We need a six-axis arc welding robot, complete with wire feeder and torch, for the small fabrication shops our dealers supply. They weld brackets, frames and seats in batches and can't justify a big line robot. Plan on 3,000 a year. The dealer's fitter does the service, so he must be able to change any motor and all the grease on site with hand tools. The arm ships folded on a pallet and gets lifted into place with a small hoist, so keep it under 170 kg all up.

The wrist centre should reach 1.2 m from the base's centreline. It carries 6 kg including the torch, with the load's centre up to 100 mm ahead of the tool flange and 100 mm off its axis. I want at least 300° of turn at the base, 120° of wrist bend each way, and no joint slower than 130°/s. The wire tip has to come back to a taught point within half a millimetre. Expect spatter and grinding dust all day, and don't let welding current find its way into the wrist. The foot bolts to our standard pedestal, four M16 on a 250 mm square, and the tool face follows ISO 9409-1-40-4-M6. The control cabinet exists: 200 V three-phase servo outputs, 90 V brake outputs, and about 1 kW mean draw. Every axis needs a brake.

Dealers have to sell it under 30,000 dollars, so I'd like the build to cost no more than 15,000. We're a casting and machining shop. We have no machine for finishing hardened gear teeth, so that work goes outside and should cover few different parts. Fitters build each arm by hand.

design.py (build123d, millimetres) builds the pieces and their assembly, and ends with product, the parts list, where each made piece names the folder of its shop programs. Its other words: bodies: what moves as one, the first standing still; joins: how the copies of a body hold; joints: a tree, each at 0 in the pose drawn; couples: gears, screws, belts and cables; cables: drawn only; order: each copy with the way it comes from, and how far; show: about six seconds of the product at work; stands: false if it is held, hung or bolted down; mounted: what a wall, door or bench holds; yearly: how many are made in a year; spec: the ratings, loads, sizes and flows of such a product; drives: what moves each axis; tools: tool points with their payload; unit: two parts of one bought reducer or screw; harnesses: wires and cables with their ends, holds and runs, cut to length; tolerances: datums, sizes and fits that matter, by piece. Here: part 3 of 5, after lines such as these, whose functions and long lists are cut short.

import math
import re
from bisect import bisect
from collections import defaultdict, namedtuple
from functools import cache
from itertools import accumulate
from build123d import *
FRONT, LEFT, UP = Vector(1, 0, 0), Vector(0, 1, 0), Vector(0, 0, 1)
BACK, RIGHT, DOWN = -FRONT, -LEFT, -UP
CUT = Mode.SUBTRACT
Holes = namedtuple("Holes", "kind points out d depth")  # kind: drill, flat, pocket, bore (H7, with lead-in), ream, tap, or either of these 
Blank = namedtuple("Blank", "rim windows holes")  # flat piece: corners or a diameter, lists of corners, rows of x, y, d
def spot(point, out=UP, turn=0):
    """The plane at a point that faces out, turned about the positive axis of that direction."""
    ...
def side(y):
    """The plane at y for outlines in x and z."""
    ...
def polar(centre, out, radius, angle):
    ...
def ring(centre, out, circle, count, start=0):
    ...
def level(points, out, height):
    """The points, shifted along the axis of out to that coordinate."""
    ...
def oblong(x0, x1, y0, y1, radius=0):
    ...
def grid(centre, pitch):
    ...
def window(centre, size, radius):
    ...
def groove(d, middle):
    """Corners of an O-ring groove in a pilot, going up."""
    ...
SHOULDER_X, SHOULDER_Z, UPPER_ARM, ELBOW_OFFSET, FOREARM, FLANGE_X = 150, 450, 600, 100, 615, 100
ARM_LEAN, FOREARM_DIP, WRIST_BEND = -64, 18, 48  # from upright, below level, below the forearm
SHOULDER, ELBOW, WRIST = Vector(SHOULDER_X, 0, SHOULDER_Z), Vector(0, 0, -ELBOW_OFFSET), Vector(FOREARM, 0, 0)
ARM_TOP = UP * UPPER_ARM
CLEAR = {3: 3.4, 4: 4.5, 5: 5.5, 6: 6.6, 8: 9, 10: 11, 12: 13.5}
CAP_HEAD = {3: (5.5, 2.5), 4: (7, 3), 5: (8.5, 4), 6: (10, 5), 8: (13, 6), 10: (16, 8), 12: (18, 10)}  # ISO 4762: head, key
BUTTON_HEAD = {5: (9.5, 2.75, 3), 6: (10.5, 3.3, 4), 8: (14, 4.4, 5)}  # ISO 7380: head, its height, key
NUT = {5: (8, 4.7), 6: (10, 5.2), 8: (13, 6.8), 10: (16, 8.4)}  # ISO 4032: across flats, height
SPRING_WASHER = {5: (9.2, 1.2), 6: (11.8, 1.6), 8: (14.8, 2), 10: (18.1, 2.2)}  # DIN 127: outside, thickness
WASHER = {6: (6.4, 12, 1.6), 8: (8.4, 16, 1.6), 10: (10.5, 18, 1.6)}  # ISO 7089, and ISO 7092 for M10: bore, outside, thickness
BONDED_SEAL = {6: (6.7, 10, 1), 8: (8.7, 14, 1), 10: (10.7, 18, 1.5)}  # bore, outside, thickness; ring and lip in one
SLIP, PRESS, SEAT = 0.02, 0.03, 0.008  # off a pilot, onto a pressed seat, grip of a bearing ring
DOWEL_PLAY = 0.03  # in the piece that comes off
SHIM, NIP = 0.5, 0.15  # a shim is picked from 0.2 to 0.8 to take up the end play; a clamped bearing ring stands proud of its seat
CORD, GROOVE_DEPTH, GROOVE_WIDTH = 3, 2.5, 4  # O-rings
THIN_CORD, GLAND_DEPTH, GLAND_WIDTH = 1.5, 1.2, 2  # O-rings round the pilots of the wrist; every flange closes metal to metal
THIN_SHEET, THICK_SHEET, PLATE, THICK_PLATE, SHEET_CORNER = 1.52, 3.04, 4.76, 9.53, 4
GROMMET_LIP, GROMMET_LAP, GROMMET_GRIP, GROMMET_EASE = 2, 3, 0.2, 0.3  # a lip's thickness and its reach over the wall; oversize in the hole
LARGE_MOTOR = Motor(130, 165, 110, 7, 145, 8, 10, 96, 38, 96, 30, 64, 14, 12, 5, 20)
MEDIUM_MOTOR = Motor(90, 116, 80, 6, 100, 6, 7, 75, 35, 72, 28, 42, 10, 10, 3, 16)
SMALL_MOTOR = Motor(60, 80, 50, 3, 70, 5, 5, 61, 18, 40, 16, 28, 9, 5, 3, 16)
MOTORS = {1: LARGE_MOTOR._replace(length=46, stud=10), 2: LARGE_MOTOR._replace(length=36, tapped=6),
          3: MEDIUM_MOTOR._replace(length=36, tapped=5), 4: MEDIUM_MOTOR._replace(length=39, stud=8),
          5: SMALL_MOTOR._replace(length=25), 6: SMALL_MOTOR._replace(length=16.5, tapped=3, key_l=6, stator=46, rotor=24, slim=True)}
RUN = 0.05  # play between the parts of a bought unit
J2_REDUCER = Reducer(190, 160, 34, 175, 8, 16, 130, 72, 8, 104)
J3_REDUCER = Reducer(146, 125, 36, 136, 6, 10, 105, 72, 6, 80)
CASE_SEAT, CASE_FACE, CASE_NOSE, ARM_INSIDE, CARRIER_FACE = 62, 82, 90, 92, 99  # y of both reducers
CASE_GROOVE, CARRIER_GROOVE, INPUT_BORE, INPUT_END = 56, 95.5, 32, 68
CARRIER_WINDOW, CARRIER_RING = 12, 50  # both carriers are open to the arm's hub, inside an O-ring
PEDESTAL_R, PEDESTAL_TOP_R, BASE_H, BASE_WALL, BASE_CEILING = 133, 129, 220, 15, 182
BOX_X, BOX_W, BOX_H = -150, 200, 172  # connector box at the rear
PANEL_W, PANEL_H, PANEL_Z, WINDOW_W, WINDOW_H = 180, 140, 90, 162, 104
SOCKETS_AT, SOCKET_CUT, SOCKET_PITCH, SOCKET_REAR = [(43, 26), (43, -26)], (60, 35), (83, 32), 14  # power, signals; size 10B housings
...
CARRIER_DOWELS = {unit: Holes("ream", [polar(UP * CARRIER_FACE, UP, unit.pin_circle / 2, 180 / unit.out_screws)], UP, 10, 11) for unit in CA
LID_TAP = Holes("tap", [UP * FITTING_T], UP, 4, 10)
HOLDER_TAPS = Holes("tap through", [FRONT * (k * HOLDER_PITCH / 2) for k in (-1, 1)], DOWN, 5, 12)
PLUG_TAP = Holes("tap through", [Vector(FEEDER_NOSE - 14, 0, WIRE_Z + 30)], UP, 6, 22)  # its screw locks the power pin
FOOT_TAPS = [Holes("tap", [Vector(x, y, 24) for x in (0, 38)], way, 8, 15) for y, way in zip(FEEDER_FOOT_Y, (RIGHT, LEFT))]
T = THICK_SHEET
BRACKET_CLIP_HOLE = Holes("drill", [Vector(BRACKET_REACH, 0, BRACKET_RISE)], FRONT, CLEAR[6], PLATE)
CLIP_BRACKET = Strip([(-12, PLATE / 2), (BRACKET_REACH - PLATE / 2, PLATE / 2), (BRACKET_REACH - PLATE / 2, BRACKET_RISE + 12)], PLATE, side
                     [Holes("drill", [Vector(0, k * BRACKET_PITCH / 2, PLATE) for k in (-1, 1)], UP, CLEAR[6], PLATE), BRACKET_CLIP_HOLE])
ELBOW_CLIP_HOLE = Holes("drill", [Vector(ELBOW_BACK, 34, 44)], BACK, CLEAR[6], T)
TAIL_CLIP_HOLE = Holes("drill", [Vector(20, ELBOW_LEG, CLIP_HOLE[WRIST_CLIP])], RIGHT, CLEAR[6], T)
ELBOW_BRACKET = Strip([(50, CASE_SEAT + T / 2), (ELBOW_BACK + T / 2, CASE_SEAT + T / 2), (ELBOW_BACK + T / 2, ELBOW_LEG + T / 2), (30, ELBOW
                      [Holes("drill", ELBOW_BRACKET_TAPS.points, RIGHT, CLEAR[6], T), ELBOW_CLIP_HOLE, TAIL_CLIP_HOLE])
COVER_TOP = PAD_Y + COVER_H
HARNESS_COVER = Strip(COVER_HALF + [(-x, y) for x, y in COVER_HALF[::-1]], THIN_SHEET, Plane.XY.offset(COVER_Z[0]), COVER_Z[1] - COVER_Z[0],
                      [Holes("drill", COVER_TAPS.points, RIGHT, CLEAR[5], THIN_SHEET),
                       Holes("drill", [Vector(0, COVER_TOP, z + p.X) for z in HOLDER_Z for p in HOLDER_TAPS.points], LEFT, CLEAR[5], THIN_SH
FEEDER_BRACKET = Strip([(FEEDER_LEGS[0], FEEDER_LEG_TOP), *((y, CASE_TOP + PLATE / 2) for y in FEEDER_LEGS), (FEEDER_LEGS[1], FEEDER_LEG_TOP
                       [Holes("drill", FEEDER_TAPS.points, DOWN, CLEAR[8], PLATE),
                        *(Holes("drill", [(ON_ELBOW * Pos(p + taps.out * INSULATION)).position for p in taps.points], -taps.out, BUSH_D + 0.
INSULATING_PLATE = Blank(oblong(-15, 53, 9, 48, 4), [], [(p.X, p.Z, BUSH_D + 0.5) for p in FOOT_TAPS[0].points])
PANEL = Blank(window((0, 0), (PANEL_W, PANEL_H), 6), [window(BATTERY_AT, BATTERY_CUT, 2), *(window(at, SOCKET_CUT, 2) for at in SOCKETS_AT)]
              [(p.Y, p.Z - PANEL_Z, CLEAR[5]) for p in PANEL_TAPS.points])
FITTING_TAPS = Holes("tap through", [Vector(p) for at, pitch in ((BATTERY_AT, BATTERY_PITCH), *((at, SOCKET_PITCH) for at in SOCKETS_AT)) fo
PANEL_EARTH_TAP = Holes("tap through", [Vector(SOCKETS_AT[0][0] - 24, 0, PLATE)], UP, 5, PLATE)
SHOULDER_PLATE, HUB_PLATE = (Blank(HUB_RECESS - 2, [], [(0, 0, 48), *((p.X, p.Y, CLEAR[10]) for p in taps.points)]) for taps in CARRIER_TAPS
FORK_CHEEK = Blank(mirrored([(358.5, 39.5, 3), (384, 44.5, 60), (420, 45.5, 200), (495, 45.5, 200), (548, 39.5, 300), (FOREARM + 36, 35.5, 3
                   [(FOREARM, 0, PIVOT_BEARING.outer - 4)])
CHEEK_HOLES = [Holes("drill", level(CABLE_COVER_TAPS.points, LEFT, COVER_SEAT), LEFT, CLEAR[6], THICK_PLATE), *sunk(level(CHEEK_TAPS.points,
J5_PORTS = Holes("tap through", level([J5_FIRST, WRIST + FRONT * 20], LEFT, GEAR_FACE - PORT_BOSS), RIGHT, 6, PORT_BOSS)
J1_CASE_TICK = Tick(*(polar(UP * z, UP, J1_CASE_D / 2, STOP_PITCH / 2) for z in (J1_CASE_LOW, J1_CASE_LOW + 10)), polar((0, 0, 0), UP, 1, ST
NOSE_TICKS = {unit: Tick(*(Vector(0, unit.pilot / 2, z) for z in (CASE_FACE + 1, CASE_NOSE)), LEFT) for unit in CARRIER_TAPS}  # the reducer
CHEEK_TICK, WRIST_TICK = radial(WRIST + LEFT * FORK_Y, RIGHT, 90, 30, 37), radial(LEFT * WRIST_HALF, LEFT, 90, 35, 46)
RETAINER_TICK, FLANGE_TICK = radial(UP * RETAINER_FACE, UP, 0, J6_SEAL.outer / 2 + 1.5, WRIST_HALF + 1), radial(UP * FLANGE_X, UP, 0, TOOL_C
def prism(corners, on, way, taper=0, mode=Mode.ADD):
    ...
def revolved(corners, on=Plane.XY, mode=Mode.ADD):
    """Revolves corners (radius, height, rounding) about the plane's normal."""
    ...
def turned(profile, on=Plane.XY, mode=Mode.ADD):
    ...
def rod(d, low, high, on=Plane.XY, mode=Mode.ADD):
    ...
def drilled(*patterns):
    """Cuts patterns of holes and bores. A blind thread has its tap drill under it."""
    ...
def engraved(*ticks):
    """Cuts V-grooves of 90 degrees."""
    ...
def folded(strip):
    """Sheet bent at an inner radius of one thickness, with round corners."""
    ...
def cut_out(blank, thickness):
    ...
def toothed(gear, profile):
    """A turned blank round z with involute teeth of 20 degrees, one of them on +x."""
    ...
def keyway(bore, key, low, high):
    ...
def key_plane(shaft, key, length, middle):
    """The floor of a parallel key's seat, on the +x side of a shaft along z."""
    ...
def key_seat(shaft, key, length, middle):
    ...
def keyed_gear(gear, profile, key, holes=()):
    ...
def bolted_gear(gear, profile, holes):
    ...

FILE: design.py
def make_first_wheel():
    return keyed_gear(FIRST_WHEEL, FIRST_WHEEL_BLANK, FIRST_KEY[1])


def make_second_wheel():
    return keyed_gear(SECOND_WHEEL, SECOND_WHEEL_BLANK, SECOND_KEY[1])


def make_centre_gear():
    return bolted_gear(CENTRE_GEAR, CENTRE_BLANK, CENTRE_HOLES)


def make_j4_gear():
    return bolted_gear(J4_GEAR, J4_BLANK, J4_GEAR_HOLES)


def make_j5_gear():
    return bolted_gear(J5_GEAR, J5_BLANK, [*J5_GEAR_HOLES, J5_GEAR_DOWELS])


def hollow_pinion(gear, profile, key):
    with BuildPart() as pinion:
        toothed(gear, profile)
        key_seat(*key)
    return pinion.part


def make_second_pinion():
    return hollow_pinion(SECOND_PINION, SECOND_PINION_BLANK, FIRST_KEY)


def make_third_pinion():
    return hollow_pinion(THIRD_PINION, THIRD_PINION_BLANK, SECOND_KEY)


def make_eccentric_axle():
    with BuildPart() as axle:
        turned(axle_profile(NEEDLES.bore - 4 * THROW))
        rod(NEEDLES.bore, *RACE, spot(FRONT * THROW))
        drilled(SOCKET_PILOT)
        hexagon(AXLE_KEY, AXLE_TOP - AXLE_SOCKET, AXLE_TOP, CUT)
    return axle.part


# ---- Turned pieces
def turned_piece(profile, *holes):
    with BuildPart() as piece:
        turned(profile)
        for pattern in holes:
            drilled(pattern)
    return piece.part


def marked(shape, tick):
    with BuildPart() as piece:
        add(shape)
        engraved(tick)
    return piece.part


def make_cable_pipe():
    return turned_piece(PIPE, PIPE_HOLES)


def make_spindle():
    return turned_piece(SPINDLE, SPINDLE_HOLES)


def make_liner():
    return turned_piece(LINER)


def make_cable_drum():
    return turned_piece(DRUM, DRUM_NOTCH, TIE_HOLE)


def between_cheeks(profile, *holes):
    """A turned piece with two flats, which pass through the forearm's fork."""
    with BuildPart() as piece:
        turned(profile)
        Box(2 * WRIST_HALF, UNIT_D + 2, 2 * FLANGE_X, mode=Mode.INTERSECT)
        for pattern in holes:
            drilled(pattern)
    return piece.part


def make_motor_adapter():
    return between_cheeks(ADAPTER, *ADAPTER_HOLES, HEAD_ROOMS)


def make_flange_housing():
    return between_cheeks(FLANGE_HOUSING, UNIT_FLUTES, UNIT_HOLES, SPLINE_TAPS, RETAINER_TAPS, J6_INLET_FACE, J6_INLET, J6_INLET_WAY)


def make_bearing_retainer():
    return marked(between_cheeks(RETAINER, *RETAINER_HOLES), RETAINER_TICK)


def make_bearing_clamp():
    return turned_piece(BEARING_CLAMP, CUP_HOLES, CLAMP_WAY)


def make_tool_flange():
    return marked(turned_piece(TOOL_FLANGE, TOOL_BORE, TOOL_TAPS, TOOL_DOWEL, CLAMP_BORE, CUP_TAPS, J6_OUTLET_SEAT, J6_OUTLET), FLANGE_TICK)


def make_insulating_disc():
    return turned_piece(DISC, *DISC_HOLES)


def make_torch_mount():
    return turned_piece(MOUNT, *MOUNT_HOLES, MOUNT_CROSS_HOLE)


# ---- Milled pieces
def make_torch_arm():
    with BuildPart() as arm:
        prism(TORCH_ARM, side(-TORCH_ARM_T / 2), LEFT * TORCH_ARM_T)
        rod(NECK_D, -CLAMP_L, CLAMP_L, Plane.YZ, CUT)
        prism(EYE_SLIT, side(-SLIT / 2), LEFT * SLIT, mode=CUT)
        drilled(EYE_BORE, PINCH_TAP, *PINCH_HOLES, CAP_TAPS, INDEX_DOWEL, SPARE_TAPS)
        drilled(EYE_CROSS_HOLE)
    return arm.part


def make_torch_cap():
    with BuildPart() as cap:
        prism(CAP_OUTLINE, Plane.XY.offset(SLIT / 2), UP * (CAP_H - SLIT / 2))
        rod(NECK_D, -CLAMP_L, CLAMP_L, Plane.YZ, CUT)
        drilled(CAP_HOLES)
    return cap.part


def stop_foot():
    with BuildSketch() as foot:
        SlotArc(Edge.make_circle(STOP_BLOCK_R, start_angle=-2 * STOP_PITCH, end_angle=2 * STOP_PITCH), STOP_BLOCK_W)
    return foot.sketch


def make_stop_block():
    with BuildPart() as block:
        extrude(stop_foot(), STOP_FOOT_H, UP)
        prism(STOP_POST, Plane.XY, UP * STOP_BLOCK_H)
        drilled(STOP_BLOCK_HOLES)
    return block.part


def make_insulating_plate():
    return flat_piece(INSULATING_PLATE, INSULATION)


def make_fork_cheek():
    with BuildPart() as cheek:
        add(side(COVER_SEAT) * flat_piece(FORK_CHEEK, THICK_PLATE))
        drilled(CHEEK_BORE, *CHEEK_HOLES, CHEEK_DOWEL_HOLES, CHEEK_CLIP_TAP)
        engraved(CHEEK_TICK)
    return cheek.part


# ---- Sheet pieces
def flat_piece(blank, thickness, *holes):
    with BuildPart() as plate:
        cut_out(blank, thickness)
        for pattern in holes:
            drilled(pattern)
    return plate.part

def make_connector_panel():
    return flat_piece(PANEL, PLATE, FITTING_TAPS, PANEL_EARTH_TAP)


def make_shoulder_plate():
    return flat_piece(SHOULDER_PLATE, PLATE)


def make_hub_plate():
    return flat_piece(HUB_PLATE, THICK_SHEET)


def make_clip_bracket():
    return folded(CLIP_BRACKET)


def make_elbow_bracket():
    return folded(ELBOW_BRACKET)


def make_harness_cover():
    return folded(HARNESS_COVER)


def make_feeder_bracket():
    return folded(FEEDER_BRACKET)


# ---- Servo motors: flange face on z = 0, shaft up, sockets toward +x
def journal(motor):
    return motor.shaft + 6


def motor_sockets(motor):
    """The mouths of the power and the encoder socket. Those of a wrist motor lie flush in its side, or behind the slim one's cap."""
    if motor.slim:
        return [Vector(-4, y, -motor.stator - motor.brake - motor.cap - 7) for y in (8, -7)]
    if motor.flange == SMALL_MOTOR.flange:
        return [Vector(motor.flange / 2, 0, z) for z in (-20, -36)]
    return [Vector(motor.flange / 2 + 10, 0, 18 - motor.stator), Vector(motor.cap_d / 2 + 10, 0, -motor.stator - motor.brake - motor.cap / 2)]


def octagon(motor, top, length):
    with BuildSketch(Plane.XY.offset(top)) as section:
        RegularPolygon(motor.flange / 2 - 1, 8, major_radius=False, rotation=22.5)
    extrude(section.sketch, length, DOWN)


def make_stator(motor):
    bore, rear, mouth = journal(motor) + 2 * RUN, motor.plate - motor.stator, motor_sockets(motor)[0]
    with BuildPart() as stator:
        rod(motor.corners, -motor.plate, 0)
        Box(motor.flange, motor.flange, 2 * motor.plate, mode=Mode.INTERSECT)
        octagon(motor, 0, motor.stator)
        sealed = groove(motor.spigot, motor.spigot_h / 2) if motor.spigot_h > GROOVE_WIDTH else []
        spigot = motor.spigot - (SEAT if motor.slim else SLIP)  # h6 on the J6 motor, else h7
        turned([(0, 0), (spigot, 0), *sealed, (spigot, motor.spigot_h, 0.3), (0, motor.spigot_h)])
        if motor.flange > SMALL_MOTOR.flange:
            prism(window((0, mouth.Z), (28, 28), 3), Plane.YZ, FRONT * (mouth.X - 8))
            rod(20, -10, 0, spot(mouth, FRONT))
        elif not motor.slim:
            prism(window((0, mouth.Z - 8), (18, 28), 1), Plane.YZ, FRONT * mouth.X)
        room = 0.8 * motor.flange
        turned([(0, -motor.stator), (bore, -motor.stator), (bore, rear), (room, rear), (room, -motor.plate), (bore, -motor.plate), (bore, motor.spigot_h), (0, motor.spigot_h)], mode=CUT)
        drilled(Holes("drill", ring((0, 0, 0), UP, motor.circle, 4, 45), UP, CLEAR[motor.screw], motor.plate))
    return stator.part


def make_winding(motor):
    low, high = motor.plate - motor.stator + 1, -motor.plate - 1
    return turned_piece([(motor.rotor + 1, low, 2), (0.8 * motor.flange, low, 2), (0.8 * motor.flange, high, 2), (motor.rotor + 1, high, 2)])


def shaft_thread(motor):
    if motor.stud:
        return Holes("stud", [UP * (motor.length + motor.stud + 3)], UP, motor.stud, motor.stud + 3)
    return Holes("tap", [UP * motor.length] * bool(motor.tapped), UP, motor.tapped, 2.5 * motor.tapped)


def make_rotor(motor):
    d, front, rear = journal(motor), -motor.plate - RUN, motor.plate - motor.stator + RUN
    disc, end = -motor.stator - 2, -motor.stator - motor.brake - 3
    with BuildPart() as rotor:
        turned([(0, end), (motor.cap_d / 2, end), (motor.cap_d / 2, end + 1), (d - 2, end + 1), (d - 2, disc - 3), (motor.rotor + 8, disc - 3), (motor.rotor + 8, disc), (d, disc),
                (d, rear), (d + 6, rear), (d + 6, rear + 8), (motor.rotor, rear + 8), (motor.rotor, front - 8), (d + 6, front - 8), (d + 6, front), (d, front),
                (d, motor.shoulder), (motor.shaft - SEAT, motor.shoulder), (motor.shaft - SEAT, motor.length, C), (0, motor.length)])
        key_seat(*motor_key(motor))
        if motor.stud:
            rod(motor.stud, motor.length, shaft_thread(motor).points[0].Z)
        if motor.tapped:
            drilled(shaft_thread(motor))
    return rotor.part


def motor_key(motor):
    return motor.shaft, motor.key, motor.key_l, (motor.shoulder + motor.length) / 2


def make_brake(motor):
    with BuildPart() as brake:
        if motor.slim:
            rod(motor.cap_d, -motor.stator - motor.brake, -motor.stator)
        else:
            octagon(motor, -motor.stator, motor.brake)
        chamfer(brake.edges().filter_by(Plane.XY), 0.8)
        drilled(Holes("flat", [DOWN * motor.stator], UP, motor.rotor + 12, 5.2), Holes("drill", [DOWN * motor.stator], UP, journal(motor), motor.brake))
    return brake.part


def make_encoder(motor):
    top = -motor.stator - motor.brake - 5
    with BuildPart() as board:
        rod(motor.cap_d - 5, top - 1.6, top)
        with Locations((0, 0, top - 2.4)), PolarLocations(motor.cap_d / 4, 3):
            Box(motor.cap_d / 6, motor.cap_d / 6, 1.6)
    return board.part


def make_encoder_cap(motor):
    top, r = -motor.stator - motor.brake, motor.cap_d / 2
    low = top - motor.cap
    with BuildPart() as cap:
        revolved([(0, low), (r, low, 5), (r, top), (r - 2.5, top), (r - 2.5, low + 2.5, 2.5), (0, low + 2.5)], spot((0, 0, 0), UP, 180))
        if motor.flange > SMALL_MOTOR.flange:
            rod(14, -12, 0, spot(motor_sockets(motor)[1], FRONT))
        if motor.slim:
            prism(oblong(-12, motor_sockets(motor)[0].X, -15, 15, 1), Plane.XY.offset(low + 2), DOWN * 14)
    return cap.part


# ---- Reducers
def main_bearing(d, low, high, play=0):
    """Corners of the race that holds a carrier in its case, going up."""
    return [(d + 2 * play, low - play), (d + 12 + 2 * play, low - play), (d + 12 + 2 * play, high + play), (d + 2 * play, high + play)]


def make_j1_case():
    bore, top = J1_CARRIER_D + 2 * RUN, TURRET_LOW + 8
    case = turned_piece([(bore, J1_CASE_LOW), (J1_CASE_D, J1_CASE_LOW, 1), (J1_CASE_D, TURRET_LOW, 1), (J1_PILOT - SLIP, TURRET_LOW), *groove(J1_PILOT, J1_GROOVES[1]),
                         (J1_PILOT - SLIP, top, C), (bore, top), *main_bearing(J1_CARRIER_D, J1_CASE_LOW + 8, TURRET_LOW - 6, RUN)[::-1]], J1_CASE_TAPS)
    return marked(case, J1_CASE_TICK)


def make_j1_carrier():
    face = [(FACE_RING - 1, J1_SEAT), (FACE_RING - 1, J1_SEAT + GROOVE_DEPTH), (FACE_RING + 7, J1_SEAT + GROOVE_DEPTH), (FACE_RING + 7, J1_SEAT)]
    screws, bore = level(J1_CARRIER_TAPS.points, UP, J1_CARRIER_TOP), SUN_D + 2 * RUN
    return turned_piece([(PIPE_PILOT, J1_SEAT, 1), *face, (J1_CARRIER_D - SLIP, J1_SEAT, C), *groove(J1_CARRIER_D, J1_GROOVES[0]),
                         *main_bearing(J1_CARRIER_D - SLIP, J1_CASE_LOW + 8, TURRET_LOW - 6), (J1_CARRIER_D - SLIP, J1_CARRIER_TOP, 1), (bore, J1_CARRIER_TOP),
                         *main_bearing(SUN_D, SUN_LOW + 2, SUN_LOW + 10, RUN)[::-1], (bore, SUN_LOW - 1), (PIPE_PILOT, SUN_LOW - 1)],
                        Holes("drill", screws, UP, CLEAR[12], J1_CARRIER_TOP - J1_SEAT), Holes("flat", screws, UP, 19, J1_CARRIER_TOP - J1_SCREW_SEAT), PIPE_TAPS,
                        Holes("drill", ring(UP * J1_CARRIER_TOP, UP, J1_CARRIER_CIRCLE, 3, 30), UP, J1_WINDOW, J1_CARRIER_TOP - J1_SEAT))


def make_j1_sun():
    under, top, flange = CENTRE_GEAR_Z - SUN_TAPS.depth, CENTRE_BEARING_Z + CENTRE_BEARING.width, CENTRE_GEAR_CIRCLE + 14
    return turned_piece([(PIPE_D + 2, SUN_LOW), (SUN_D, SUN_LOW), *main_bearing(SUN_D, SUN_LOW + 2, SUN_LOW + 10), (SUN_D, under), (flange, under), (flange, CENTRE_GEAR_Z),
                         (CENTRE_BEARING.bore + SEAT, CENTRE_GEAR_Z), (CENTRE_BEARING.bore + SEAT, top, C), (PIPE_D + 2, top)], SUN_TAPS)


def make_reducer_case(unit):
    bore = unit.carrier + 2 * RUN
    case = turned_piece([(bore, unit.rear), (unit.pilot - SLIP, unit.rear, 1), *groove(unit.pilot, CASE_GROOVE), (unit.pilot - SLIP, CASE_SEAT), (unit.outer, CASE_SEAT, C),
                         (unit.outer, CASE_FACE, C), (unit.pilot, CASE_FACE), (unit.pilot, CASE_NOSE, 1), (bore, CASE_NOSE), *main_bearing(unit.carrier, unit.rear + 8, CASE_FACE, RUN)[::-1]],
                        Holes("drill", ring(UP * CASE_FACE, UP, unit.circle, unit.screws), UP, CLEAR[unit.screw], CASE_FACE - CASE_SEAT))
    return marked(case, NOSE_TICKS[unit])


def make_reducer_carrier(unit):
    d, rear, gland, floor = unit.carrier - SLIP, unit.rear + 1, CARRIER_RING + 2 * GLAND_WIDTH - 0.5, CARRIER_FACE - GLAND_DEPTH
    face = [(gland, CARRIER_FACE), (gland, floor), (CARRIER_RING - 0.5, floor), (CARRIER_RING - 0.5, CARRIER_FACE)]
    windows = Holes("drill", ring(UP * CARRIER_FACE, UP, INPUT_BORE, 3, 60), UP, CARRIER_WINDOW, CARRIER_FACE - rear)
    return turned_piece([(INPUT_BORE, rear, 1), (d, rear), *main_bearing(d, unit.rear + 8, CASE_FACE), *groove(unit.carrier, CARRIER_GROOVE),
                         (d, CARRIER_FACE, C), *face, (INPUT_BORE, CARRIER_FACE)], CARRIER_TAPS[unit], CARRIER_DOWELS[unit], windows)


def make_input_gear(motor, face):
    """It sits on the shaft of the motor, whose flange lies at y = face."""
    end, floor, hole = INPUT_END - face, motor.length + 1, CLEAR[motor.tapped]
    with BuildPart() as gear:
        turned([(motor.shaft, motor.shoulder, C), (INPUT_BORE - 2, motor.shoulder, C), (INPUT_BORE - 2, end, 1), (hole, end), (hole, floor), (motor.shaft, floor)])
        keyway(motor.shaft, motor.key, motor.shoulder, floor)
    return gear.part


def make_circular_spline():
    return turned_piece([(CUP_D + 2 * RUN, SPLINE_X), (SPLINE_D - SEAT, SPLINE_X), (SPLINE_D - SEAT, SPLINE_SEAT, C), (CUP_D + 2 * RUN, SPLINE_SEAT, 0.3)],
                        Holes("drill", SPLINE_TAPS.points, UP, CLEAR[3], SPLINE_SEAT - SPLINE_X))


def make_flexspline():
    inside, floor = CUP_D - 1, CUP_END - CUP_BOSS_T
    return turned_piece([(inside, SPLINE_X), (CUP_D, SPLINE_X), (CUP_D, CUP_END), (CUP_BORE, CUP_END, C), (CUP_BORE, floor), (CUP_BOSS, floor), (CUP_BOSS, CUP_END - 0.5), (inside, CUP_END - 0.5)],
                        CUP_HOLES._replace(points=level(CUP_HOLES.points, UP, CUP_END)))


def make_wave_generator():
    motor, d = MOTORS[6], CUP_D - 1 - 2 * RUN
    hub, floor, (inner, outer) = WRIST_FACE + motor.shoulder, SPLINE_SEAT - 2, CAM_RECESS
    recess = [(outer, SPLINE_SEAT), (outer, CAM_RECESS_X), (inner, CAM_RECESS_X), (inner, SPLINE_SEAT)]
    with BuildPart() as cam:
        turned([(motor.shaft, hub, C), (18, hub), (18, SPLINE_X), (d, SPLINE_X), (d, SPLINE_SEAT, C), *recess, (CLEAR[3], SPLINE_SEAT), (CLEAR[3], floor), (motor.shaft, floor)])
        keyway(motor.shaft, motor.key, hub, floor)
    return cam.part


# ---- Standard parts
def hexagon(across, low, high, mode=Mode.ADD):
    with BuildSketch(Plane.XY.offset(low)) as section:
        RegularPolygon(across / 2, 6, major_radius=False)
    extrude(section.sketch, high - low, UP, mode=mode)


def make_cap_screw(d, length):
    head, key = CAP_HEAD[d]
    with BuildPart() as screw:
        turned([(0, -length), (d, -length, d / 10), (d, 0), (head, 0), (head, d, d / 10), (0, d)])
        hexagon(key, 0.45 * d, d, CUT)
    return screw.part


def make_button_screw(d, length):
    head, height, key = BUTTON_HEAD[d]
    with BuildPart() as screw:
        revolved([(0, -length), (d / 2, -length), (d / 2, 0), (head / 2, 0), (head / 2, 0.15 * height), (0.33 * head, height, 0.4 * d), (0, height)])
        hexagon(key, 0.4 * height, height, CUT)
    return screw.part


def make_set_screw(d, length):
    with BuildPart() as screw:
        turned([(0, -length), (d, -length, 0.36), (d, 0), (0, 0)])
        hexagon(d / 2, -d / 2, 0, CUT)
    return screw.part


def make_stud(d, length):
    return turned_piece([(0, -length), (d, -length, C), (d, 0), (0, 0)])


def make_nut(d, size=None):
    across, height = size or NUT[d]
    with BuildPart() as nut:
        hexagon(across, 0, height)
        rod(d, 0, height, mode=CUT)
    return nut.part


def make_insulating_bush():
    bore = WASHER[8][0]
    return turned_piece([(bore, -BUSH_L), (BUSH_D, -BUSH_L, C), (BUSH_D, 0), (BUSH_FLANGE, 0), (BUSH_FLANGE, INSULATION), (bore, INSULATION)])


def make_thread_insert():
    inner, outer, length = INSERT
    return turned_piece([(inner, -length), (outer, -length, C), (outer, 0), (inner, 0)])


def make_circlip():
    """As it lies in its groove: widest at its back, with two lugs for the pliers."""
    r, gap = CIRCLIP_D / 2, 20
    with BuildPart() as circlip:
        with BuildSketch():
            Circle(r)
            with Locations((1.5, 0)):
                Circle(r - CIRCLIP_BACK + 1.5, mode=CUT)
            Polygon((0, 0), *(tuple(polar((0, 0, 0), UP, 2 * r, a))[:2] for a in (-gap, gap)), align=None, mode=CUT)
            with PolarLocations(r - CIRCLIP_LUG / 2 - 0.2, 2, -gap, 2 * gap, endpoint=True):
                Circle(CIRCLIP_LUG / 2 - 0.2)
                Circle(1.5, mode=CUT)
        extrude(amount=CIRCLIP_T)
    return circlip.part


def make_grommet(bundle, hole, wall, lips=2):
    """It snaps into a wall that starts on z = 0, and its skin closes round the bundle. Its slit is drawn shut"""
    d, bead, inside, top = hole + GROMMET_GRIP, 1.1 * hole, hole - 2 * GROMMET_LAP, wall + (lips - 1) * GROMMET_LIP
    outer_lip = [(hole + 2 * GROMMET_LAP, wall), (hole + 2 * GROMMET_LAP, top, 1)] * (lips - 1)
    return turned_piece([(inside, -GROMMET_LIP), (bead, -GROMMET_LIP, 1), (bead, 0), (d, 0), (d, wall), *outer_lip,
                         (bundle + GROMMET_EASE, top, C), (bundle + GROMMET_EASE, top - GROMMET_LIP, C), (inside, top - GROMMET_LIP)])


def make_sleeve(bore, outer, length):
    return turned_piece(oblong(bore, outer, 0, length))


def make_spring_washer(d):
    return make_sleeve(d + 0.1 * (1 + d // 10), *SPRING_WASHER[d])


def make_dowel(d, length):
    return turned_piece([(0, 0), (d, 0, d / 10), (d, length, d / 10), (0, length)])


def make_key(width, length):
    with BuildPart() as key:
        with BuildSketch():
            SlotOverall(length, width)
        extrude(amount=width)
    return key.part


def make_inner_ring(bearing):
    race = (bearing.bore + bearing.outer) / 2
    return turned_piece([(bearing.bore, 0, 0.3), (race, 0), (race, bearing.width), (bearing.bore, bearing.width, 0.3)])


def make_outer_ring(bearing):
    race = (bearing.bore + bearing.outer) / 2 + 2 * RUN
    return turned_piece([(race, 0), (bearing.outer, 0, 0.3), (bearing.outer, bearing.width, 0.3), (race, bearing.width)])


def make_shaft_seal(seal):
    """Air side on z = 0; the lip bears on the shaft near the grease side."""
    section = [(0.93, 0), (1, 0.1), (1, 0.9), (0.93, 1), (0.72, 1), (0.72, 0.28), (0.3, 0.28), (0.3, 0.95), (0.2, 0.95), (0, 0.72), (0.16, 0.28), (0.18, 0)]
    return turned_piece([(seal.bore + a * (seal.outer - seal.bore), b * seal.width) for a, b in section])


def make_o_ring(bore, cord=CORD):
    with BuildPart() as seal:
        Torus((bore + cord) / 2, cord / 2)
    return seal.part


def make_grease_nipple():  # DIN 71412 A, M6
    with BuildPart() as nipple:
        turned([(0, -5.5), (6, -5.5, C), (6, 3), (4.5, 5), (4.5, 6.5), (6.5, 8), (4.5, 10.5), (0, 10.5)])
        hexagon(7, 0, 3)
    return nipple.part


def make_p_clip(d):
    """The screw goes through the origin; the bundle runs along y."""
    r = d / 2 + CLIP_WALL
    eye = spot((-CLIP_HOLE[d], 0, r), LEFT)
    with BuildPart() as clip:
        prism([(-CLIP_HOLE[d], -CLIP_W / 2), (CLIP_W / 2, -CLIP_W / 2, 6), (CLIP_W / 2, CLIP_W / 2, 6), (-CLIP_HOLE[d], CLIP_W / 2)], Plane.XY, UP * CLIP_LEGS)
        rod(2 * r, -CLIP_W / 2, CLIP_W / 2, eye)
        rod(d, -CLIP_W, CLIP_W, eye, CUT)
        rod(6.4, 0, CLIP_LEGS, mode=CUT)
    return clip.part


# ---- Fittings of the harness
def make_base_socket():
    with BuildPart() as socket:
        cut_out(Blank(window((0, 0), (SOCKET_PITCH[0] + 10, SOCKET_PITCH[1] + 11), 4), [], [(*p, CLEAR[4]) for p in grid((0, 0), SOCKET_PITCH)]), FITTING_T)
        prism(window((0, 0), (SOCKET_CUT[0] + 6, SOCKET_CUT[1] + 8), 5), Plane.XY, UP * 28)
        prism(window((0, 0), SOCKET_CUT, 3), Plane.XY.offset(14), UP * 14, mode=CUT)
        prism(window((0, 0), (SOCKET_CUT[0] - 1, SOCKET_CUT[1] - 1), 3), Plane.XY, DOWN * SOCKET_REAR)
    return socket.part


CELLS_AT = [Vector(x, y, FITTING_T - CELL_L) for x, y in grid((0, 0), (CELL_D + 2.5, CELL_D + 2.5))]


def make_battery_box():
    with BuildPart() as box:
        cut_out(Blank(window((0, 0), (BATTERY_CUT[0] + 4, BATTERY_PITCH[1] + 10), 4), [], [(*p, CLEAR[4]) for p in grid((0, 0), BATTERY_PITCH)]), FITTING_T)
        prism(window((0, 0), (BATTERY_CUT[0] - 1, BATTERY_CUT[1] - 1), 16), Plane.XY, DOWN * BATTERY_DEEP)
        prism(window((0, 0), (12, 10), 1), Plane.XY, DOWN * (BATTERY_DEEP + 6))
        drilled(Holes("flat", level(CELLS_AT, UP, FITTING_T), UP, CELL_D + 1.4, CELL_L), LID_TAP)
    return box.part


def make_battery_fuse():  # between the cells and the box's socket
    with BuildPart() as fuse:
        prism(window((0, 16), (12, 8), 2), Plane.XY.offset(-BATTERY_DEEP), DOWN * 3)
    return fuse.part


def make_battery_lid():
    with BuildPart() as lid:
        cut_out(Blank(window((0, 0), BATTERY_CUT, 14), [], [(0, 0, CLEAR[4])]), FITTING_T)
    return lid.part


def make_cell():  # IEC LR20
    return turned_piece([(0, 0), (CELL_D, 0, C), (CELL_D, CELL_L - 1.5, C), (9, CELL_L - 1.5), (9, CELL_L), (0, CELL_L)])


def make_conduit_holder():
    half, axis = HOLDER_L / 2, spot(UP * HOLDER_H, FRONT)
    with BuildPart() as holder:
        prism(window((0, 0), (HOLDER_L - 4, HOLDER_BORE + 4), 3), Plane.XY, UP * HOLDER_H)
        turned([(0, -half), (HOLDER_D - 0.4, -half, 1.5), (HOLDER_D - 0.4, half, 1.5), (0, half)], axis)
        rod(HOLDER_BORE, -half, half, axis, CUT)
        drilled(HOLDER_TAPS)
    return holder.part


# ---- Wire feeder and torch
WIRE_LINE = spot(UP * WIRE_Z, FRONT)


def rounded_box(x, y, z, radius):
    with BuildPart() as block:
        prism(oblong(*x, *y), Plane.XY.offset(z[0]), UP * (z[1] - z[0]))
        fillet(block.edges(), radius)
    add(block.part)


def screw_heads(points, out):
    """The heads of a bought unit's own screws, drawn as one with it"""
    for p in points:
        add(spot(p, out) * make_button_screw(5, 1))


def make_feeder_body():
    with BuildPart() as body:
        rounded_box((-15, 56), FEEDER_FOOT_Y, (10, 70), 3)
        rounded_box((-30, 105), (-45, 55), (52, 125), 7)
        rounded_box((-30, 96), (-22, 5), (110, 186), 5)
        turned([(0, 90), (60, 90), (60, FEEDER_NOSE - 8, 3), (48, FEEDER_NOSE - 8), (48, FEEDER_NOSE, 2), (0, FEEDER_NOSE)], spot(UP * WIRE_Z, FRONT, 270))
        rod(POWER_PIN, FEEDER_NOSE - 32, FEEDER_NOSE, WIRE_LINE, CUT)
        prism(oblong(-10, 84, 70, 114, 3), side(55), RIGHT * 1, mode=CUT)  # recess of the rating plate
        screw_heads([(x, 55, z) for x, z in grid((37, 92), (106, 36))], LEFT)
        screw_heads([(96, -8, 170), (105, 40, 110), (105, 40, 68)], FRONT)
        drilled(*FOOT_TAPS, PLUG_TAP)
    return body.part


def make_feeder_door():
    with BuildPart() as door:
        rounded_box((0, 89), (5, 55), (115, 200), 6)
        split(bisect_by=Plane.XY.offset(125))
        prism([(44, 201), (56, 189), (56, 201)], Plane.YZ, FRONT * 89, mode=CUT)  # bevel
        prism(oblong(12, 78, 138, 180, 4), side(55), RIGHT * 1.5, mode=CUT)
        screw_heads([(89, 40, z) for z in (140, 178)], FRONT)
    return door.part


def make_feeder_motor():
    with BuildPart() as motor:
        rounded_box((22, 104), (-75, -22), (125, 188), 8)
        rounded_box((-40, 30), (-110, -45), (118, 160), 5)
        revolved([(0, 70), (33, 70), (33, 84), (36, 84), (36, 150), (37, 150), (37, 170, 6), (0, 170)], spot((70, 0, 144), RIGHT))
        turned([(0, 88), (62, 88), (62, 106), (0, 106)], WIRE_LINE, CUT)
    return motor.part


def make_feeder_inlet():
    with BuildPart() as inlet:
        rounded_box((-52, -30), (-44, 50), (70, 186), 4)
        turned([(0, -170), (16, -170, 2), (16, -128), (26, -128, 2), (26, -84), (20, -84), (20, -50), (0, -50)], WIRE_LINE)  # wire conduit
        for y, z, d, end in ((36, 92, 24, -112), (38, 140, 16, -104), (30, 172, 12, -96)):  # welding current, control, gas
            turned([(0, end), (d, end, 2), (d, end + 26), (d - 5, end + 26), (d - 5, -50), (0, -50)], spot((0, y, z), FRONT))
        turned([(0, 180), (12, 180), (12, 206), (24, 206, 2), (24, 246, 3), (0, 246)], spot((-42, -37, 0)))  # sets the rolls' pressure
        prism([(-37, 218), (40, 178), (46, 192), (-37, 234)], Plane.YZ.offset(-47), FRONT * 10)
    return inlet.part


def make_gas_valve():
    with BuildPart() as valve:
        rounded_box((60, 190), (-78, -45), (36, 76), 4)
        turned([(0, 186), (22, 186), (22, 226), (30, 226, 2), (30, 256, 2), (14, 256), (14, 278, 1), (0, 278)], spot((0, -61, 54), FRONT))
    return valve.part


def make_torch_plug():
    start, end = HANDLE_X
    with BuildPart() as plug:
        turned([(0, FEEDER_NOSE - 30), (POWER_PIN - 2 * RUN, FEEDER_NOSE - 30, 1), (POWER_PIN - 2 * RUN, FEEDER_NOSE), (30, FEEDER_NOSE), (30, start - 14), (46, start - 8, 2),
                (46, start + 2, 1), (42, start + 2), (42, start + 5), (44, start + 5), (47, start + 50), (44, end - 24), (48, end - 24, 1), (48, end + 6), (0, end + 6)], WIRE_LINE)
        for p in ring(UP * WIRE_Z, FRONT, 50, 6, 30):  # flutes of the grip
            turned([(0, start + 16), (10, start + 16, 3), (10, end - 34, 3), (0, end - 34)], spot(p, FRONT), CUT)
        split(bisect_by=Plane(FEEDER.inverse() * GUARD), keep=Keep.BOTTOM)
    return plug.part


def make_cable_cuff():
    """The stretch of the torch cable that the spring keeps straight, with the cuff at its end."""
    return turned_piece([(0, 0), (GUARD_BORE, 0), (GUARD_BORE, GUARD_L), (40, GUARD_L, 1), (36, GUARD_L + CUFF_L, 3), (0, GUARD_L + CUFF_L)])


def make_spring_guard():
    pitch = (GUARD_L - GUARD_WIRE) / GUARD_TURNS
    with BuildPart() as spring:
        with BuildLine() as coil:
            Helix(pitch, GUARD_L - GUARD_WIRE, (GUARD_BORE + GUARD_WIRE) / 2 + 2, UP * (GUARD_WIRE / 2))
        with BuildSketch(Plane(coil.line @ 0, z_dir=coil.line % 0)):
            Circle(GUARD_WIRE / 2)
        sweep(is_frenet=True)
    return spring.part


def make_torch_handle():
    front = -CLAMP_L / 2
    with BuildPart() as handle:
        turned([(0, -TORCH_L), (TORCH_D + 2, -TORCH_L, 2), (TORCH_D + 2, 14 - TORCH_L), (TORCH_D, 14 - TORCH_L), (TORCH_D, front - 40), (TORCH_D - 4, front - 38),
                (TORCH_D - 4, front - 30), (TORCH_D, front - 30, 1), (TORCH_D, front - 8, 1), (TORCH_D - 6, front - 8), (TORCH_D - 6, front), (0, front)], Plane.YZ)
    return handle.part


NOZZLE = Pos(NECK_STRAIGHT, 0, -NECK_RADIUS) * Rot(0, NECK_BEND, 0) * Pos(NECK_END, 0, NECK_RADIUS) * Rot(0, 90, 0)


def make_torch_neck():
    with BuildPart() as neck:
        with BuildLine(Plane.XZ):
            Line((-CLAMP_L / 2, 0), (NECK_STRAIGHT, 0))
            bend = CenterArc((NECK_STRAIGHT, -NECK_RADIUS), NECK_RADIUS, 90, -NECK_BEND)
            PolarLine(bend @ 1, NECK_END, -NECK_BEND)
        with BuildSketch(Plane.YZ.offset(-CLAMP_L / 2)):
            Circle(NECK_D / 2)
        sweep()
        drilled(Holes("flat", [DOWN * (NECK_D / 2 + 0.5)], DOWN, INDEX_DOWEL.d + DOWEL_PLAY, 3))  # index hole
    return neck.part


def make_gas_nozzle():
    return turned_piece([(0, 0), (NOZZLE_D - 3, 0, 1), (NOZZLE_D - 3, 12), (NOZZLE_D, 12, 1), (NOZZLE_D, NOZZLE_L - 20), (NOZZLE_D - 5, NOZZLE_L), (NOZZLE_D - 8, NOZZLE_L),
                         (NOZZLE_D - 6, NOZZLE_L - 30), (7, NOZZLE_L - 30), (5, NOZZLE_L - 1), (0, NOZZLE_L - 1)])


# ---- Places, bodies and order of assembly: each copy is stated once, at its step
PLACES, BODIES, JOINS = defaultdict(list), defaultdict(list), []
THREAD_LOCK, DRY = " with thread lock", ""  # dry: plugs, earth screws, screws in thermoplastics and those of the rear panel


def direction(frame, way=UP):
    return Plane(frame).from_local_coords(way) - frame.position


LEFTWARD, AHEAD, ABOVE, OUTWARD = direction(ROBOT, LEFT), direction(FORE, FRONT), direction(FORE), direction(HAND, FRONT)


def at(frame, point=(0, 0, 0), out=UP, turn=0):
    return frame * spot(point, out, turn).location


def listed(vector):
    return [round(v, 5) + 0 for v in Vector(vector)]


def fit(piece, body, *places, into=None, join="press"):
    """Gives copies of a piece their places on a body, and returns their names."""
    names = [f"{piece}-{len(PLACES[piece]) + k + 1}" for k in range(len(places))]
    PLACES[piece] += places
    BODIES[body] += names
    JOINS.extend([name, into, join] for name in names if into)
    return names


def put(copies, way=UP, travel=60):
    return {"put": copies, "from": listed(way), "travel": travel}


def unit(name, way, travel, *steps):
    """What is built aside, and then put as one."""
    return {"group": name, "steps": list(steps)}, put(["@" + name], way, travel)


def bolt(body, frame, taps, grip, length, kind="Cap screw", lock=THREAD_LOCK):
    places = [at(frame, p + taps.out * grip, taps.out) for p in taps.points]
    return put(fit(f"{kind} M{taps.d}x{length}{lock}", body, *places), direction(places[0]), length + 5)


def part(pattern, *which):
    return pattern._replace(points=[pattern.points[k] for k in which])


def dowels(body, frame, holes, length, into):
    places = [at(frame, p - holes.out * (holes.depth - 1), holes.out) for p in holes.points]
    return put(fit(f"Dowel {round(holes.d)}x{length}", body, *places, into=into), direction(places[0]), length + 5)


def stop_pins(body, frame, holes, into):
    seats = [at(frame, p, holes.out) for p in holes.points]
    pins = fit(f"Dowel {STOP_PIN_D}x{STOP_PIN_L}", body, *(seat * Pos(0, 0, STOP_PIN_OUT - STOP_PIN_L) for seat in seats), into=into)
    sleeves = [name for seat, pin in zip(seats, pins) for name in fit("Stop sleeve", body, seat, into=pin)]
    return put(pins, direction(seats[0]), 45), put(sleeves, direction(seats[0]), 35)


def under_heads(piece, body, frame, holes, height):
    """Washers, seals or bushes, this high over a pattern of holes."""
    places = [at(frame, p + holes.out * height, holes.out) for p in holes.points]
    return put(fit(piece, body, *places), direction(places[0]), 20)


def o_ring(bore, body, place, way):
    return put(fit(f"O-ring {bore}", body, place), way, 40)


def sizes(bearing):
    return "x".join(map(str, bearing))


def bearing(size, place, fixed, turning, way, housing=None, shaft=None, travel=30):
    return put(fit(f"Bearing {sizes(size)} outer", fixed, place, into=housing) + fit(f"Bearing {sizes(size)} inner", turning, place, into=shaft), way, travel)


def seal(size, body, place, housing, way):
    return put(fit(f"Seal {sizes(size)}", body, place, into=housing), way)


def clip(d, body, frame, hole, turn, spacer=0):
    """A clip on a tapped casting, or with a nut behind a bracket."""
    place = at(frame, hole.points[0] + hole.out * spacer, hole.out, turn)
    band = put(fit(f"P-clip {d}", body, place), direction(place), 20)
    if hole.kind.startswith("tap"):
        return band, bolt(body, frame, hole, spacer + CLIP_LEGS, spacer + 10)
    behind = at(place, DOWN * hole.depth, DOWN)
    return band, bolt(body, frame, hole._replace(d=6), CLIP_LEGS, 14 if hole.depth == PLATE else 12), put(fit("Nut M6", body, behind), direction(behind), 10)

def earth(body, frame, tap):
    return bolt(body, frame, tap, EARTH_LUG, 8, "Button screw", DRY)


def clip_bracket(name, body, place, taps):
    return (*unit(name, direction(place), 40, put(fit("Clip bracket", body, place)), *clip(LOOP_CLIP if name == "loop clip" else TRUNK_CLIP, body, place, BRACKET_CLIP_HOLE, 180)),
            bolt(body, ROBOT, taps, PLATE, 14))


def nipple(body, frame, inlet):
    place = at(frame, inlet.points[0], inlet.out)
    return put(fit("Grease nipple", body, place), direction(place), 20)


def grease(body, frame, ports):
    return nipple(body, frame, ports), *outlet_plugs(body, frame, part(ports, 1), 8)


def outlet_plugs(body, frame, outlets, length=10):
    return under_heads(f"Bonded seal M{outlets.d}", body, frame, outlets, 0), bolt(body, frame, outlets, BONDED_SEAL[outlets.d][2], length, "Button screw", DRY)


def motor(k, body, place, rotor):
    """Motor, key and the O-ring on its spigot."""
    m, out = MOTORS[k], direction(place)
    copies = [name for piece in ("stator", "winding", "brake", "encoder", "encoder cap") for name in fit(f"J{k} {piece}", body, place)]
    key = rotor * key_plane(*motor_key(m)).location
    steps = [put(copies + fit(f"J{k} rotor", f"J{k} rotor", rotor)), put(fit(f"Key {m.key}x{m.key_l}", f"J{k} rotor", key), direction(key), 10)]
    size, height = (m.spigot - 5, m.spigot_h / 2) if m.spigot_h > GROOVE_WIDTH else (f"{m.spigot} thin", GLAND_DEPTH / 2)
    return [*steps, o_ring(size, body, place * Pos(0, 0, height), out)]


def nut(k, d, place):
    out = direction(place)
    return put(fit(f"Spring washer M{d}", f"J{k} rotor", place), out, 20), put(fit(f"Nut M{d}", f"J{k} rotor", place * Pos(0, 0, SPRING_WASHER[d][1])), out, 20)


def pinion(k, rotor):
    return put(fit(f"J{k} pinion", f"J{k} rotor", rotor * Pos(0, 0, MOTORS[k].shoulder)), direction(rotor))


def input_gear(k, place, face, length):
    m, end = MOTORS[k], INPUT_END - face
    return (put(fit(f"Draw bolt M{m.tapped}x{length}{THREAD_LOCK}", f"J{k} rotor", place * Pos(0, 0, end + m.tapped + 2.5)), LEFTWARD),
            put(fit(f"J{k} input gear", f"J{k} rotor", place), LEFTWARD), *nut(k, m.tapped, place * Pos(0, 0, end)))


def mesh(a, turn, b, angle):
    """The turn of gear b, which lies at that angle from gear a, for their teeth to mesh."""
    return angle + 180 + 180 / b.teeth - (turn - angle) * a.teeth / b.teeth


def train(gear, turn, angles, motor_pinion):
    """The turns of the third and second shaft and of the motor."""
    third = mesh(gear, turn, THIRD_PINION, angles[0])
    second = mesh(SECOND_WHEEL, third, SECOND_PINION, angles[1])
    return third, second, mesh(FIRST_WHEEL, second, motor_pinion, angles[2])


def shafts(k, wall, way, axes, seats, angles):
    """The second and third shaft. Their axles stand in the wall at this coordinate, with their nuts that way."""
    for name, axis, seat, angle, turn, flip in zip(("second", "third"), level(axes, way, wall), level(seats, way, wall), angles[1::-1], TURNS[k][1::-1], (k == 4, k == 5)):
        teeth = -way if flip else way
        yield Shaft(f"J{k} {name} shaft", at(FORE, axis + way * (sum(RACE) / 2) - teeth * (CLUSTER_L / 2), teeth, turn), at(FORE, seat, way, angle - 90))


def gear_shafts(k, way):
    """Each cluster is built aside on its axle, and goes into the gear room from that way.

    Wheel and pinion are paired by size and pressed together first. Only then are the bore honed, the flanks ground from it and the needles graded to it.
    """
    for (body, place, axle), pinion, wheel, seat in zip(SHAFTS[k], ("Second pinion", "Third pinion"), ("First wheel", "Second wheel"), (FIRST_KEY, SECOND_KEY)):
        key, hub = place * key_plane(*seat).location, fit(pinion, body, place)
        gap = CAGE_SPACER[2] / 2
        rings = [fit(name, body, place * Pos(0, 0, CLUSTER_L / 2 + z)) for name, z in (("Needle cage", -gap - NEEDLES.width), ("Cage spacer", -gap), ("Needle cage", gap))]
        yield from unit(body, way, 50, put(hub), put(fit(f"Key {seat[1]}x{seat[2]}", body, key), direction(key), 10), put(fit(wheel, body, place, into=hub[0]), direction(place, DOWN)),
                        *(put(copy, direction(place), 30) for copy in rings), put(fit("Eccentric axle", MOTOR_BODIES[k], axle), direction(axle)),
                        put(fit("Thrust washer", MOTOR_BODIES[k], axle), direction(axle, DOWN), 15))


def axle_nuts(k):
    seats, body = [shaft.axle * Pos(0, 0, NUT_SEAT) for shaft in SHAFTS[k]], MOTOR_BODIES[k]
    nuts = [f"Long nut M8x{length}" if k == 4 else "Thin nut M8" for length in LONG_NUTS]
    return (put(fit("Bonded seal M8", body, *seats), direction(seats[0]), 55),
            *(put(fit(name + THREAD_LOCK, body, seat * Pos(0, 0, BONDED_SEAL[8][2])), direction(seat), 55) for name, seat in zip(nuts, seats)))


Shaft = namedtuple("Shaft", "body place axle")
TURNS = {4: train(J4_GEAR, 0, J4_ANGLES, J4_PINION), 5: train(J5_GEAR, WRIST_BEND, J5_ANGLES, J5_PINION)}
SHAFTS = {4: list(shafts(4, J4_SPLIT_X, FRONT, [J4_SECOND, J4_THIRD], J4_AXLES, J4_ANGLES)), 5: list(shafts(5, J5_FLOOR, RIGHT, [J5_SECOND, J5_THIRD], J5_AXLES, J5_ANGLES))}
MOTOR_BODIES = {1: "turret", 2: "turret", 3: "elbow", 4: "elbow", 5: "forearm", 6: "wrist"}
AXES = {1: ROBOT, 2: at(ROBOT, SHOULDER, LEFT), 3: at(FORE, ELBOW, LEFT), 4: at(FORE, out=FRONT), 5: at(HAND, out=LEFT), 6: at(HAND, out=FRONT)}
MOUNTS = {1: (ROBOT, J1_MOTOR_AT, DOWN), 2: (ROBOT, J2_MOTOR_AT, LEFT), 3: (FORE, J3_MOTOR_AT, LEFT),
          4: (FORE, J4_MOTOR_AT, FRONT), 5: (FORE, J5_MOTOR_AT, RIGHT), 6: (HAND, FRONT * WRIST_FACE, FRONT)}
STATORS = {k: at(*MOUNTS[k], turn) for k, turn in {1: J1_MOTOR_ANGLE + 90, 2: 270, 3: 270, 4: 90, 5: 270, 6: 0}.items()}
ROTORS = {**STATORS, 1: at(*MOUNTS[1], mesh(CENTRE_GEAR, 0, J1_PINION, J1_MOTOR_ANGLE)), 4: at(*MOUNTS[4], TURNS[4][2]), 5: at(*MOUNTS[5], TURNS[5][2])}
PANEL_PLACE, PIPE_PLACE = at(ROBOT, (BOX_X - PLATE, 0, PANEL_Z), FRONT), at(ROBOT, UP * (J1_SEAT - PIPE_FLANGE_T))
BATTERY, SOCKETS, BEHIND = at(PANEL_PLACE, BATTERY_AT, DOWN), [at(PANEL_PLACE, p, DOWN) for p in SOCKETS_AT], -direction(PANEL_PLACE)
CARRIERS = {2: at(ARM, out=LEFT), 3: at(ARM, ARM_TOP, LEFT)}
DRY_TAPS, WET_TAPS = part(J1_CASE_TAPS, 0, 1, 2, 3, 6, 7), part(J1_CASE_TAPS, 4, 5)  # the heads of the wet screws lie in the grease under the J1 motor
HOLDERS = [at(ARM, (0, COVER_TOP, z), LEFT) for z in HOLDER_Z]


def along(k, height):
    return AXES[k] * Pos(0, 0, height)


def reducer(k, size, body):
    return unit(f"J{k} reducer", LEFTWARD, 60, put(fit(f"J{k} reducer case", body, AXES[k]) + fit(f"J{k} reducer carrier", "upper arm", CARRIERS[k])),
                o_ring(size.pilot - 5, body, along(k, CASE_GROOVE), -LEFTWARD), o_ring(size.carrier - 5, "upper arm", along(k, CARRIER_GROOVE), LEFTWARD),
                o_ring(f"{CARRIER_RING} thin", "upper arm", along(k, CARRIER_FACE - GLAND_DEPTH / 2), LEFTWARD),
                dowels("upper arm", CARRIERS[k], CARRIER_DOWELS[size], 20, f"J{k} reducer carrier-1"))


def spindle_bearing(x):
    return bearing(SPINDLE_BEARING, along(4, x), "elbow", "forearm", -AHEAD, "Gear case-1", "J4 spindle-1", 50)


BASE_STEPS = [
    put(fit("Base", "base", ROBOT)),
    *clip_bracket("base clip", "base", at(ROBOT, CEILING_BRACKET_AT, DOWN, 90), CEILING_TAPS), earth("base", ROBOT, BASE_EARTH_TAP),
    *unit("J1 reducer", UP, 60,
          put(fit("J1 reducer carrier", "base", ROBOT) + fit("J1 reducer case", "turret", ROBOT) + fit("J1 sun gear", "J1 centre gear", ROBOT)),
          o_ring(J1_CARRIER_D - 5, "base", along(1, J1_GROOVES[0]), DOWN), o_ring(J1_PILOT - 5, "turret", along(1, J1_GROOVES[1]), UP),
          o_ring(FACE_RING, "base", along(1, J1_SEAT + GROOVE_DEPTH / 2), DOWN),
          *unit("cable pipe", DOWN, 140, put(fit("Cable pipe", "base", PIPE_PLACE)), o_ring(PIPE_PILOT - 5, "base", PIPE_PLACE * Pos(0, 0, PIPE_GROOVE), UP)),
          bolt("base", ROBOT, PIPE_TAPS, PIPE_FLANGE_T, 10)),
    bolt("base", ROBOT, J1_CARRIER_TAPS, J1_SCREW_SEAT - J1_SEAT, 80),
    put(fit("Stop block", "base", at(ROBOT, UP * BASE_H, UP, 90))), bolt("base", ROBOT, part(RIM_TAPS, 4, 5, 7, 8), STOP_FOOT_H, 25),
    put(fit("Centre gear", "J1 centre gear", along(1, CENTRE_GEAR_Z))), bolt("J1 centre gear", ROBOT, SUN_TAPS, CENTRE_GEAR.width - 6, 20),
    *unit("turret", UP, 90, put(fit("Turret", "turret", ROBOT)),
          seal(PIPE_SEAL, "turret", at(ROBOT, UP * (PIPE_SEAL_Z + PIPE_SEAL.width), DOWN), "Turret-1", DOWN),
          bearing(CENTRE_BEARING, along(1, CENTRE_BEARING_Z), "turret", "J1 centre gear", DOWN, "Turret-1", "J1 sun gear-1"),
          *stop_pins("turret", ROBOT, J1_STOP_HOLE, "Turret-1")),
    under_heads("Washer M10", "turret", ROBOT, DRY_TAPS, TURRET_SEAT - TURRET_LOW), bolt("turret", ROBOT, DRY_TAPS, TURRET_SEAT + WASHER[10][2] - TURRET_LOW, 50),
    under_heads("Bonded seal M10", "turret", ROBOT, WET_TAPS, TURRET_SEAT - TURRET_LOW), bolt("turret", ROBOT, WET_TAPS, TURRET_SEAT + BONDED_SEAL[10][2] - TURRET_LOW, 50),
    nipple("turret", ROBOT, J1_INLET), nipple("turret", ROBOT, J2_INLET), *outlet_plugs("base", ROBOT, DRAIN_TAP),
    *unit("J1 motor", UP, 80, *motor(1, "turret", STATORS[1], ROTORS[1]), pinion(1, ROTORS[1]), *nut(1, 10, ROTORS[1] * Pos(0, 0, LARGE_MOTOR.shoulder + J1_PINION_LENGTH))),
    bolt("turret", ROBOT, J1_MOTOR_TAPS, LARGE_MOTOR.plate, 20),
    *clip_bracket("loop clip", "turret", at(ROBOT, LOOP_BRACKET_AT, UP, 180), part(DECK_TAPS, 2, 3))]

SHOULDER_STEPS = [
    *reducer(2, J2_REDUCER, "turret"), bolt("turret", ROBOT, J2_CASE_TAPS, CASE_FACE - CASE_SEAT, 35),
    *stop_pins("turret", ROBOT, J2_STOP_HOLES, "Turret-1"),
    put(fit("Upper arm", "upper arm", ARM), LEFTWARD), put(fit("Shoulder plate", "upper arm", CARRIERS[2] * Pos(0, 0, SHOULDER_RECESS_Y)), LEFTWARD),
    bolt("upper arm", CARRIERS[2], CARRIER_TAPS[J2_REDUCER], SHOULDER_RECESS_Y + PLATE - CARRIER_FACE, 55),
    *unit("J2 motor", -LEFTWARD, 80, *motor(2, "turret", STATORS[2], ROTORS[2]), *input_gear(2, ROTORS[2], CHEEK_BACK, 40)),
    bolt("turret", ROBOT, J2_MOTOR_TAPS, LARGE_MOTOR.plate, 20)]

ELBOW_STEPS = [
    put(fit("Elbow housing", "elbow", FORE)),
    seal(TAIL_SEAL, "elbow", along(4, J4_SPLIT_X - TAIL_SEAL.width), "Elbow housing-1", AHEAD), dowels("elbow", FORE, CASE_DOWELS, 16, "Elbow housing-1"),
    *reducer(3, J3_REDUCER, "elbow"), bolt("elbow", FORE, J3_CASE_TAPS, CASE_FACE - CASE_SEAT, 30),
    *stop_pins("elbow", FORE, J3_STOP_HOLES, "Elbow housing-1"), nipple("elbow", FORE, J3_INLET),
    *unit("J3 motor", -LEFTWARD, 80, *motor(3, "elbow", STATORS[3], ROTORS[3]), *input_gear(3, ROTORS[3], J3_MOTOR_Y, 35)),
    bolt("elbow", FORE, J3_MOTOR_TAPS, MEDIUM_MOTOR.plate, 16),
    *unit("elbow clamp", -AHEAD, 90, put(fit("Elbow bracket", "elbow", FORE)),
          *clip(ELBOW_CLIP, "elbow", FORE, ELBOW_CLIP_HOLE, 90), *clip(WRIST_CLIP, "elbow", FORE, TAIL_CLIP_HOLE, 0)),
    bolt("elbow", FORE, ELBOW_BRACKET_TAPS, T, 12)]

FOREARM_STEPS = [
    *unit("forearm", AHEAD, 40, put(fit("Gear case", "elbow", FORE)),
          *(put(fit("Circlip", "elbow", along(4, x), into="Gear case-1", join="snap"), way, 45) for way, x in zip((-AHEAD, AHEAD), CIRCLIP_X)),
          # The front bearing is pressed onto the bare spindle, and into the case by a sleeve on its outer ring. For the rear bearing and the gear, the spindle's nose stands on the anvil.
          put(fit("J4 shim", "elbow", along(4, J4_SHIM_X[1])), AHEAD, 30),
          *unit("spindle", AHEAD, 80, put(fit("J4 spindle", "forearm", AXES[4])), spindle_bearing(SPINDLE_BEARING_X[1])),
          put(fit("J4 shim", "elbow", along(4, J4_SHIM_X[0])), -AHEAD, 30), spindle_bearing(SPINDLE_BEARING_X[0]),
          put(fit("J4 gear", "forearm", AXES[4], into="J4 spindle-1"), -AHEAD),
          seal(SPINDLE_SEAL, "elbow", at(FORE, FRONT * (SPINDLE_SEAL_X + SPINDLE_SEAL.width), BACK), "Gear case-1", AHEAD), *grease("elbow", FORE, J4_PORTS),
          put(fit("Forearm", "forearm", FORE), AHEAD),
          bolt("forearm", FORE, ROOT_TAPS, FOREARM_ROOT - J4_TEETH_X[0] - 6, 80), put(fit("J4 liner", "forearm", AXES[4], into="J4 gear-1"), -AHEAD, 125),
          *gear_shafts(4, -AHEAD), *axle_nuts(4)),
    *(bolt("elbow", FORE, part(CASE_TAPS, *half), J4_FRONT_X - 6 - J4_SPLIT_X, 70) for half in ((0, 1, 2), (3, 4, 5))),
    *unit("J4 motor", -AHEAD, 60, *motor(4, "elbow", STATORS[4], ROTORS[4]), pinion(4, ROTORS[4]), *nut(4, 8, ROTORS[4] * Pos(0, 0, MEDIUM_MOTOR.shoulder + J4_PINION_LENGTH))),
    bolt("elbow", FORE, J4_MOTOR_TAPS, MEDIUM_MOTOR.plate, 16)]

WRIST_STEPS = [
    bearing(J5_BEARING, at(HAND, RIGHT * FORK_Y, RIGHT), "forearm", "wrist", LEFTWARD, "Forearm-1", "Wrist housing-1"),
    seal(J5_SEAL, "forearm", at(HAND, LEFT * (J5_FLOOR + J5_SEAL.width), RIGHT), "Forearm-1", -LEFTWARD),
    {"put": fit("Wrist housing", "wrist", HAND), "path": [listed(LEFTWARD * (TRUNNION_END - FORK_Y + 1)), listed(ABOVE * 140)]},
    dowels("wrist", HAND, TRUNNION_DOWELS, 14, "Wrist housing-1"),
    put(fit("J5 gear", "wrist", at(HAND, out=RIGHT), into="Wrist housing-1"), -LEFTWARD), bolt("wrist", HAND, TRUNNION_TAPS, J5_TEETH_Y[1] - 5 - TRUNNION_END, 25),
    *gear_shafts(5, -LEFTWARD),
    *unit("J5 motor", LEFTWARD, 110, *motor(5, "forearm", STATORS[5], ROTORS[5]), pinion(5, ROTORS[5]),
          *(bolt("J5 rotor", ROTORS[5] * Pos(0, 0, SMALL_MOTOR.shoulder), tap, 1, 4, "Set screw") for tap in SET_SCREW_TAPS)),
    bolt("forearm", FORE, J5_MOTOR_TAPS, SMALL_MOTOR.plate, 12),
    earth("forearm", FORE, BAY_EARTH_TAP), under_heads("Clip spacer", "forearm", FORE, BAY_CLIP_TAP, 0), *clip(WRIST_CLIP, "forearm", FORE, BAY_CLIP_TAP, 180, CLIP_SPACER[2]),
    put(fit("J5 shim", "wrist", along(5, FORK_Y)), LEFTWARD, 20), bearing(PIVOT_BEARING, along(5, FORK_Y + SHIM), "forearm", "wrist", LEFTWARD, shaft="Wrist housing-1"),
    dowels("forearm", FORE, CHEEK_DOWELS, 10, "Forearm-1"), put(fit("Fork cheek", "forearm", FORE), LEFTWARD), bolt("forearm", FORE, CHEEK_TAPS, THICK_PLATE - 5, 16),
    *clip(PIVOT_CLIP, "forearm", FORE, CHEEK_CLIP_TAP, 180), put(fit("Cable drum", "wrist", AXES[5], into="Wrist housing-1"), LEFTWARD, 20),
    dowels("forearm", FORE, GEAR_COVER_DOWELS, 10, "Forearm-1"), put(fit("Gear cover", "forearm", FORE), -LEFTWARD),
    bolt("forearm", FORE, GEAR_COVER_TAPS, GEAR_COVER_T, 10, "Button screw"), *axle_nuts(5), *grease("forearm", FORE, J5_PORTS),
    dowels("wrist", HAND, WRIST_DOWELS, 10, "Wrist housing-1"),
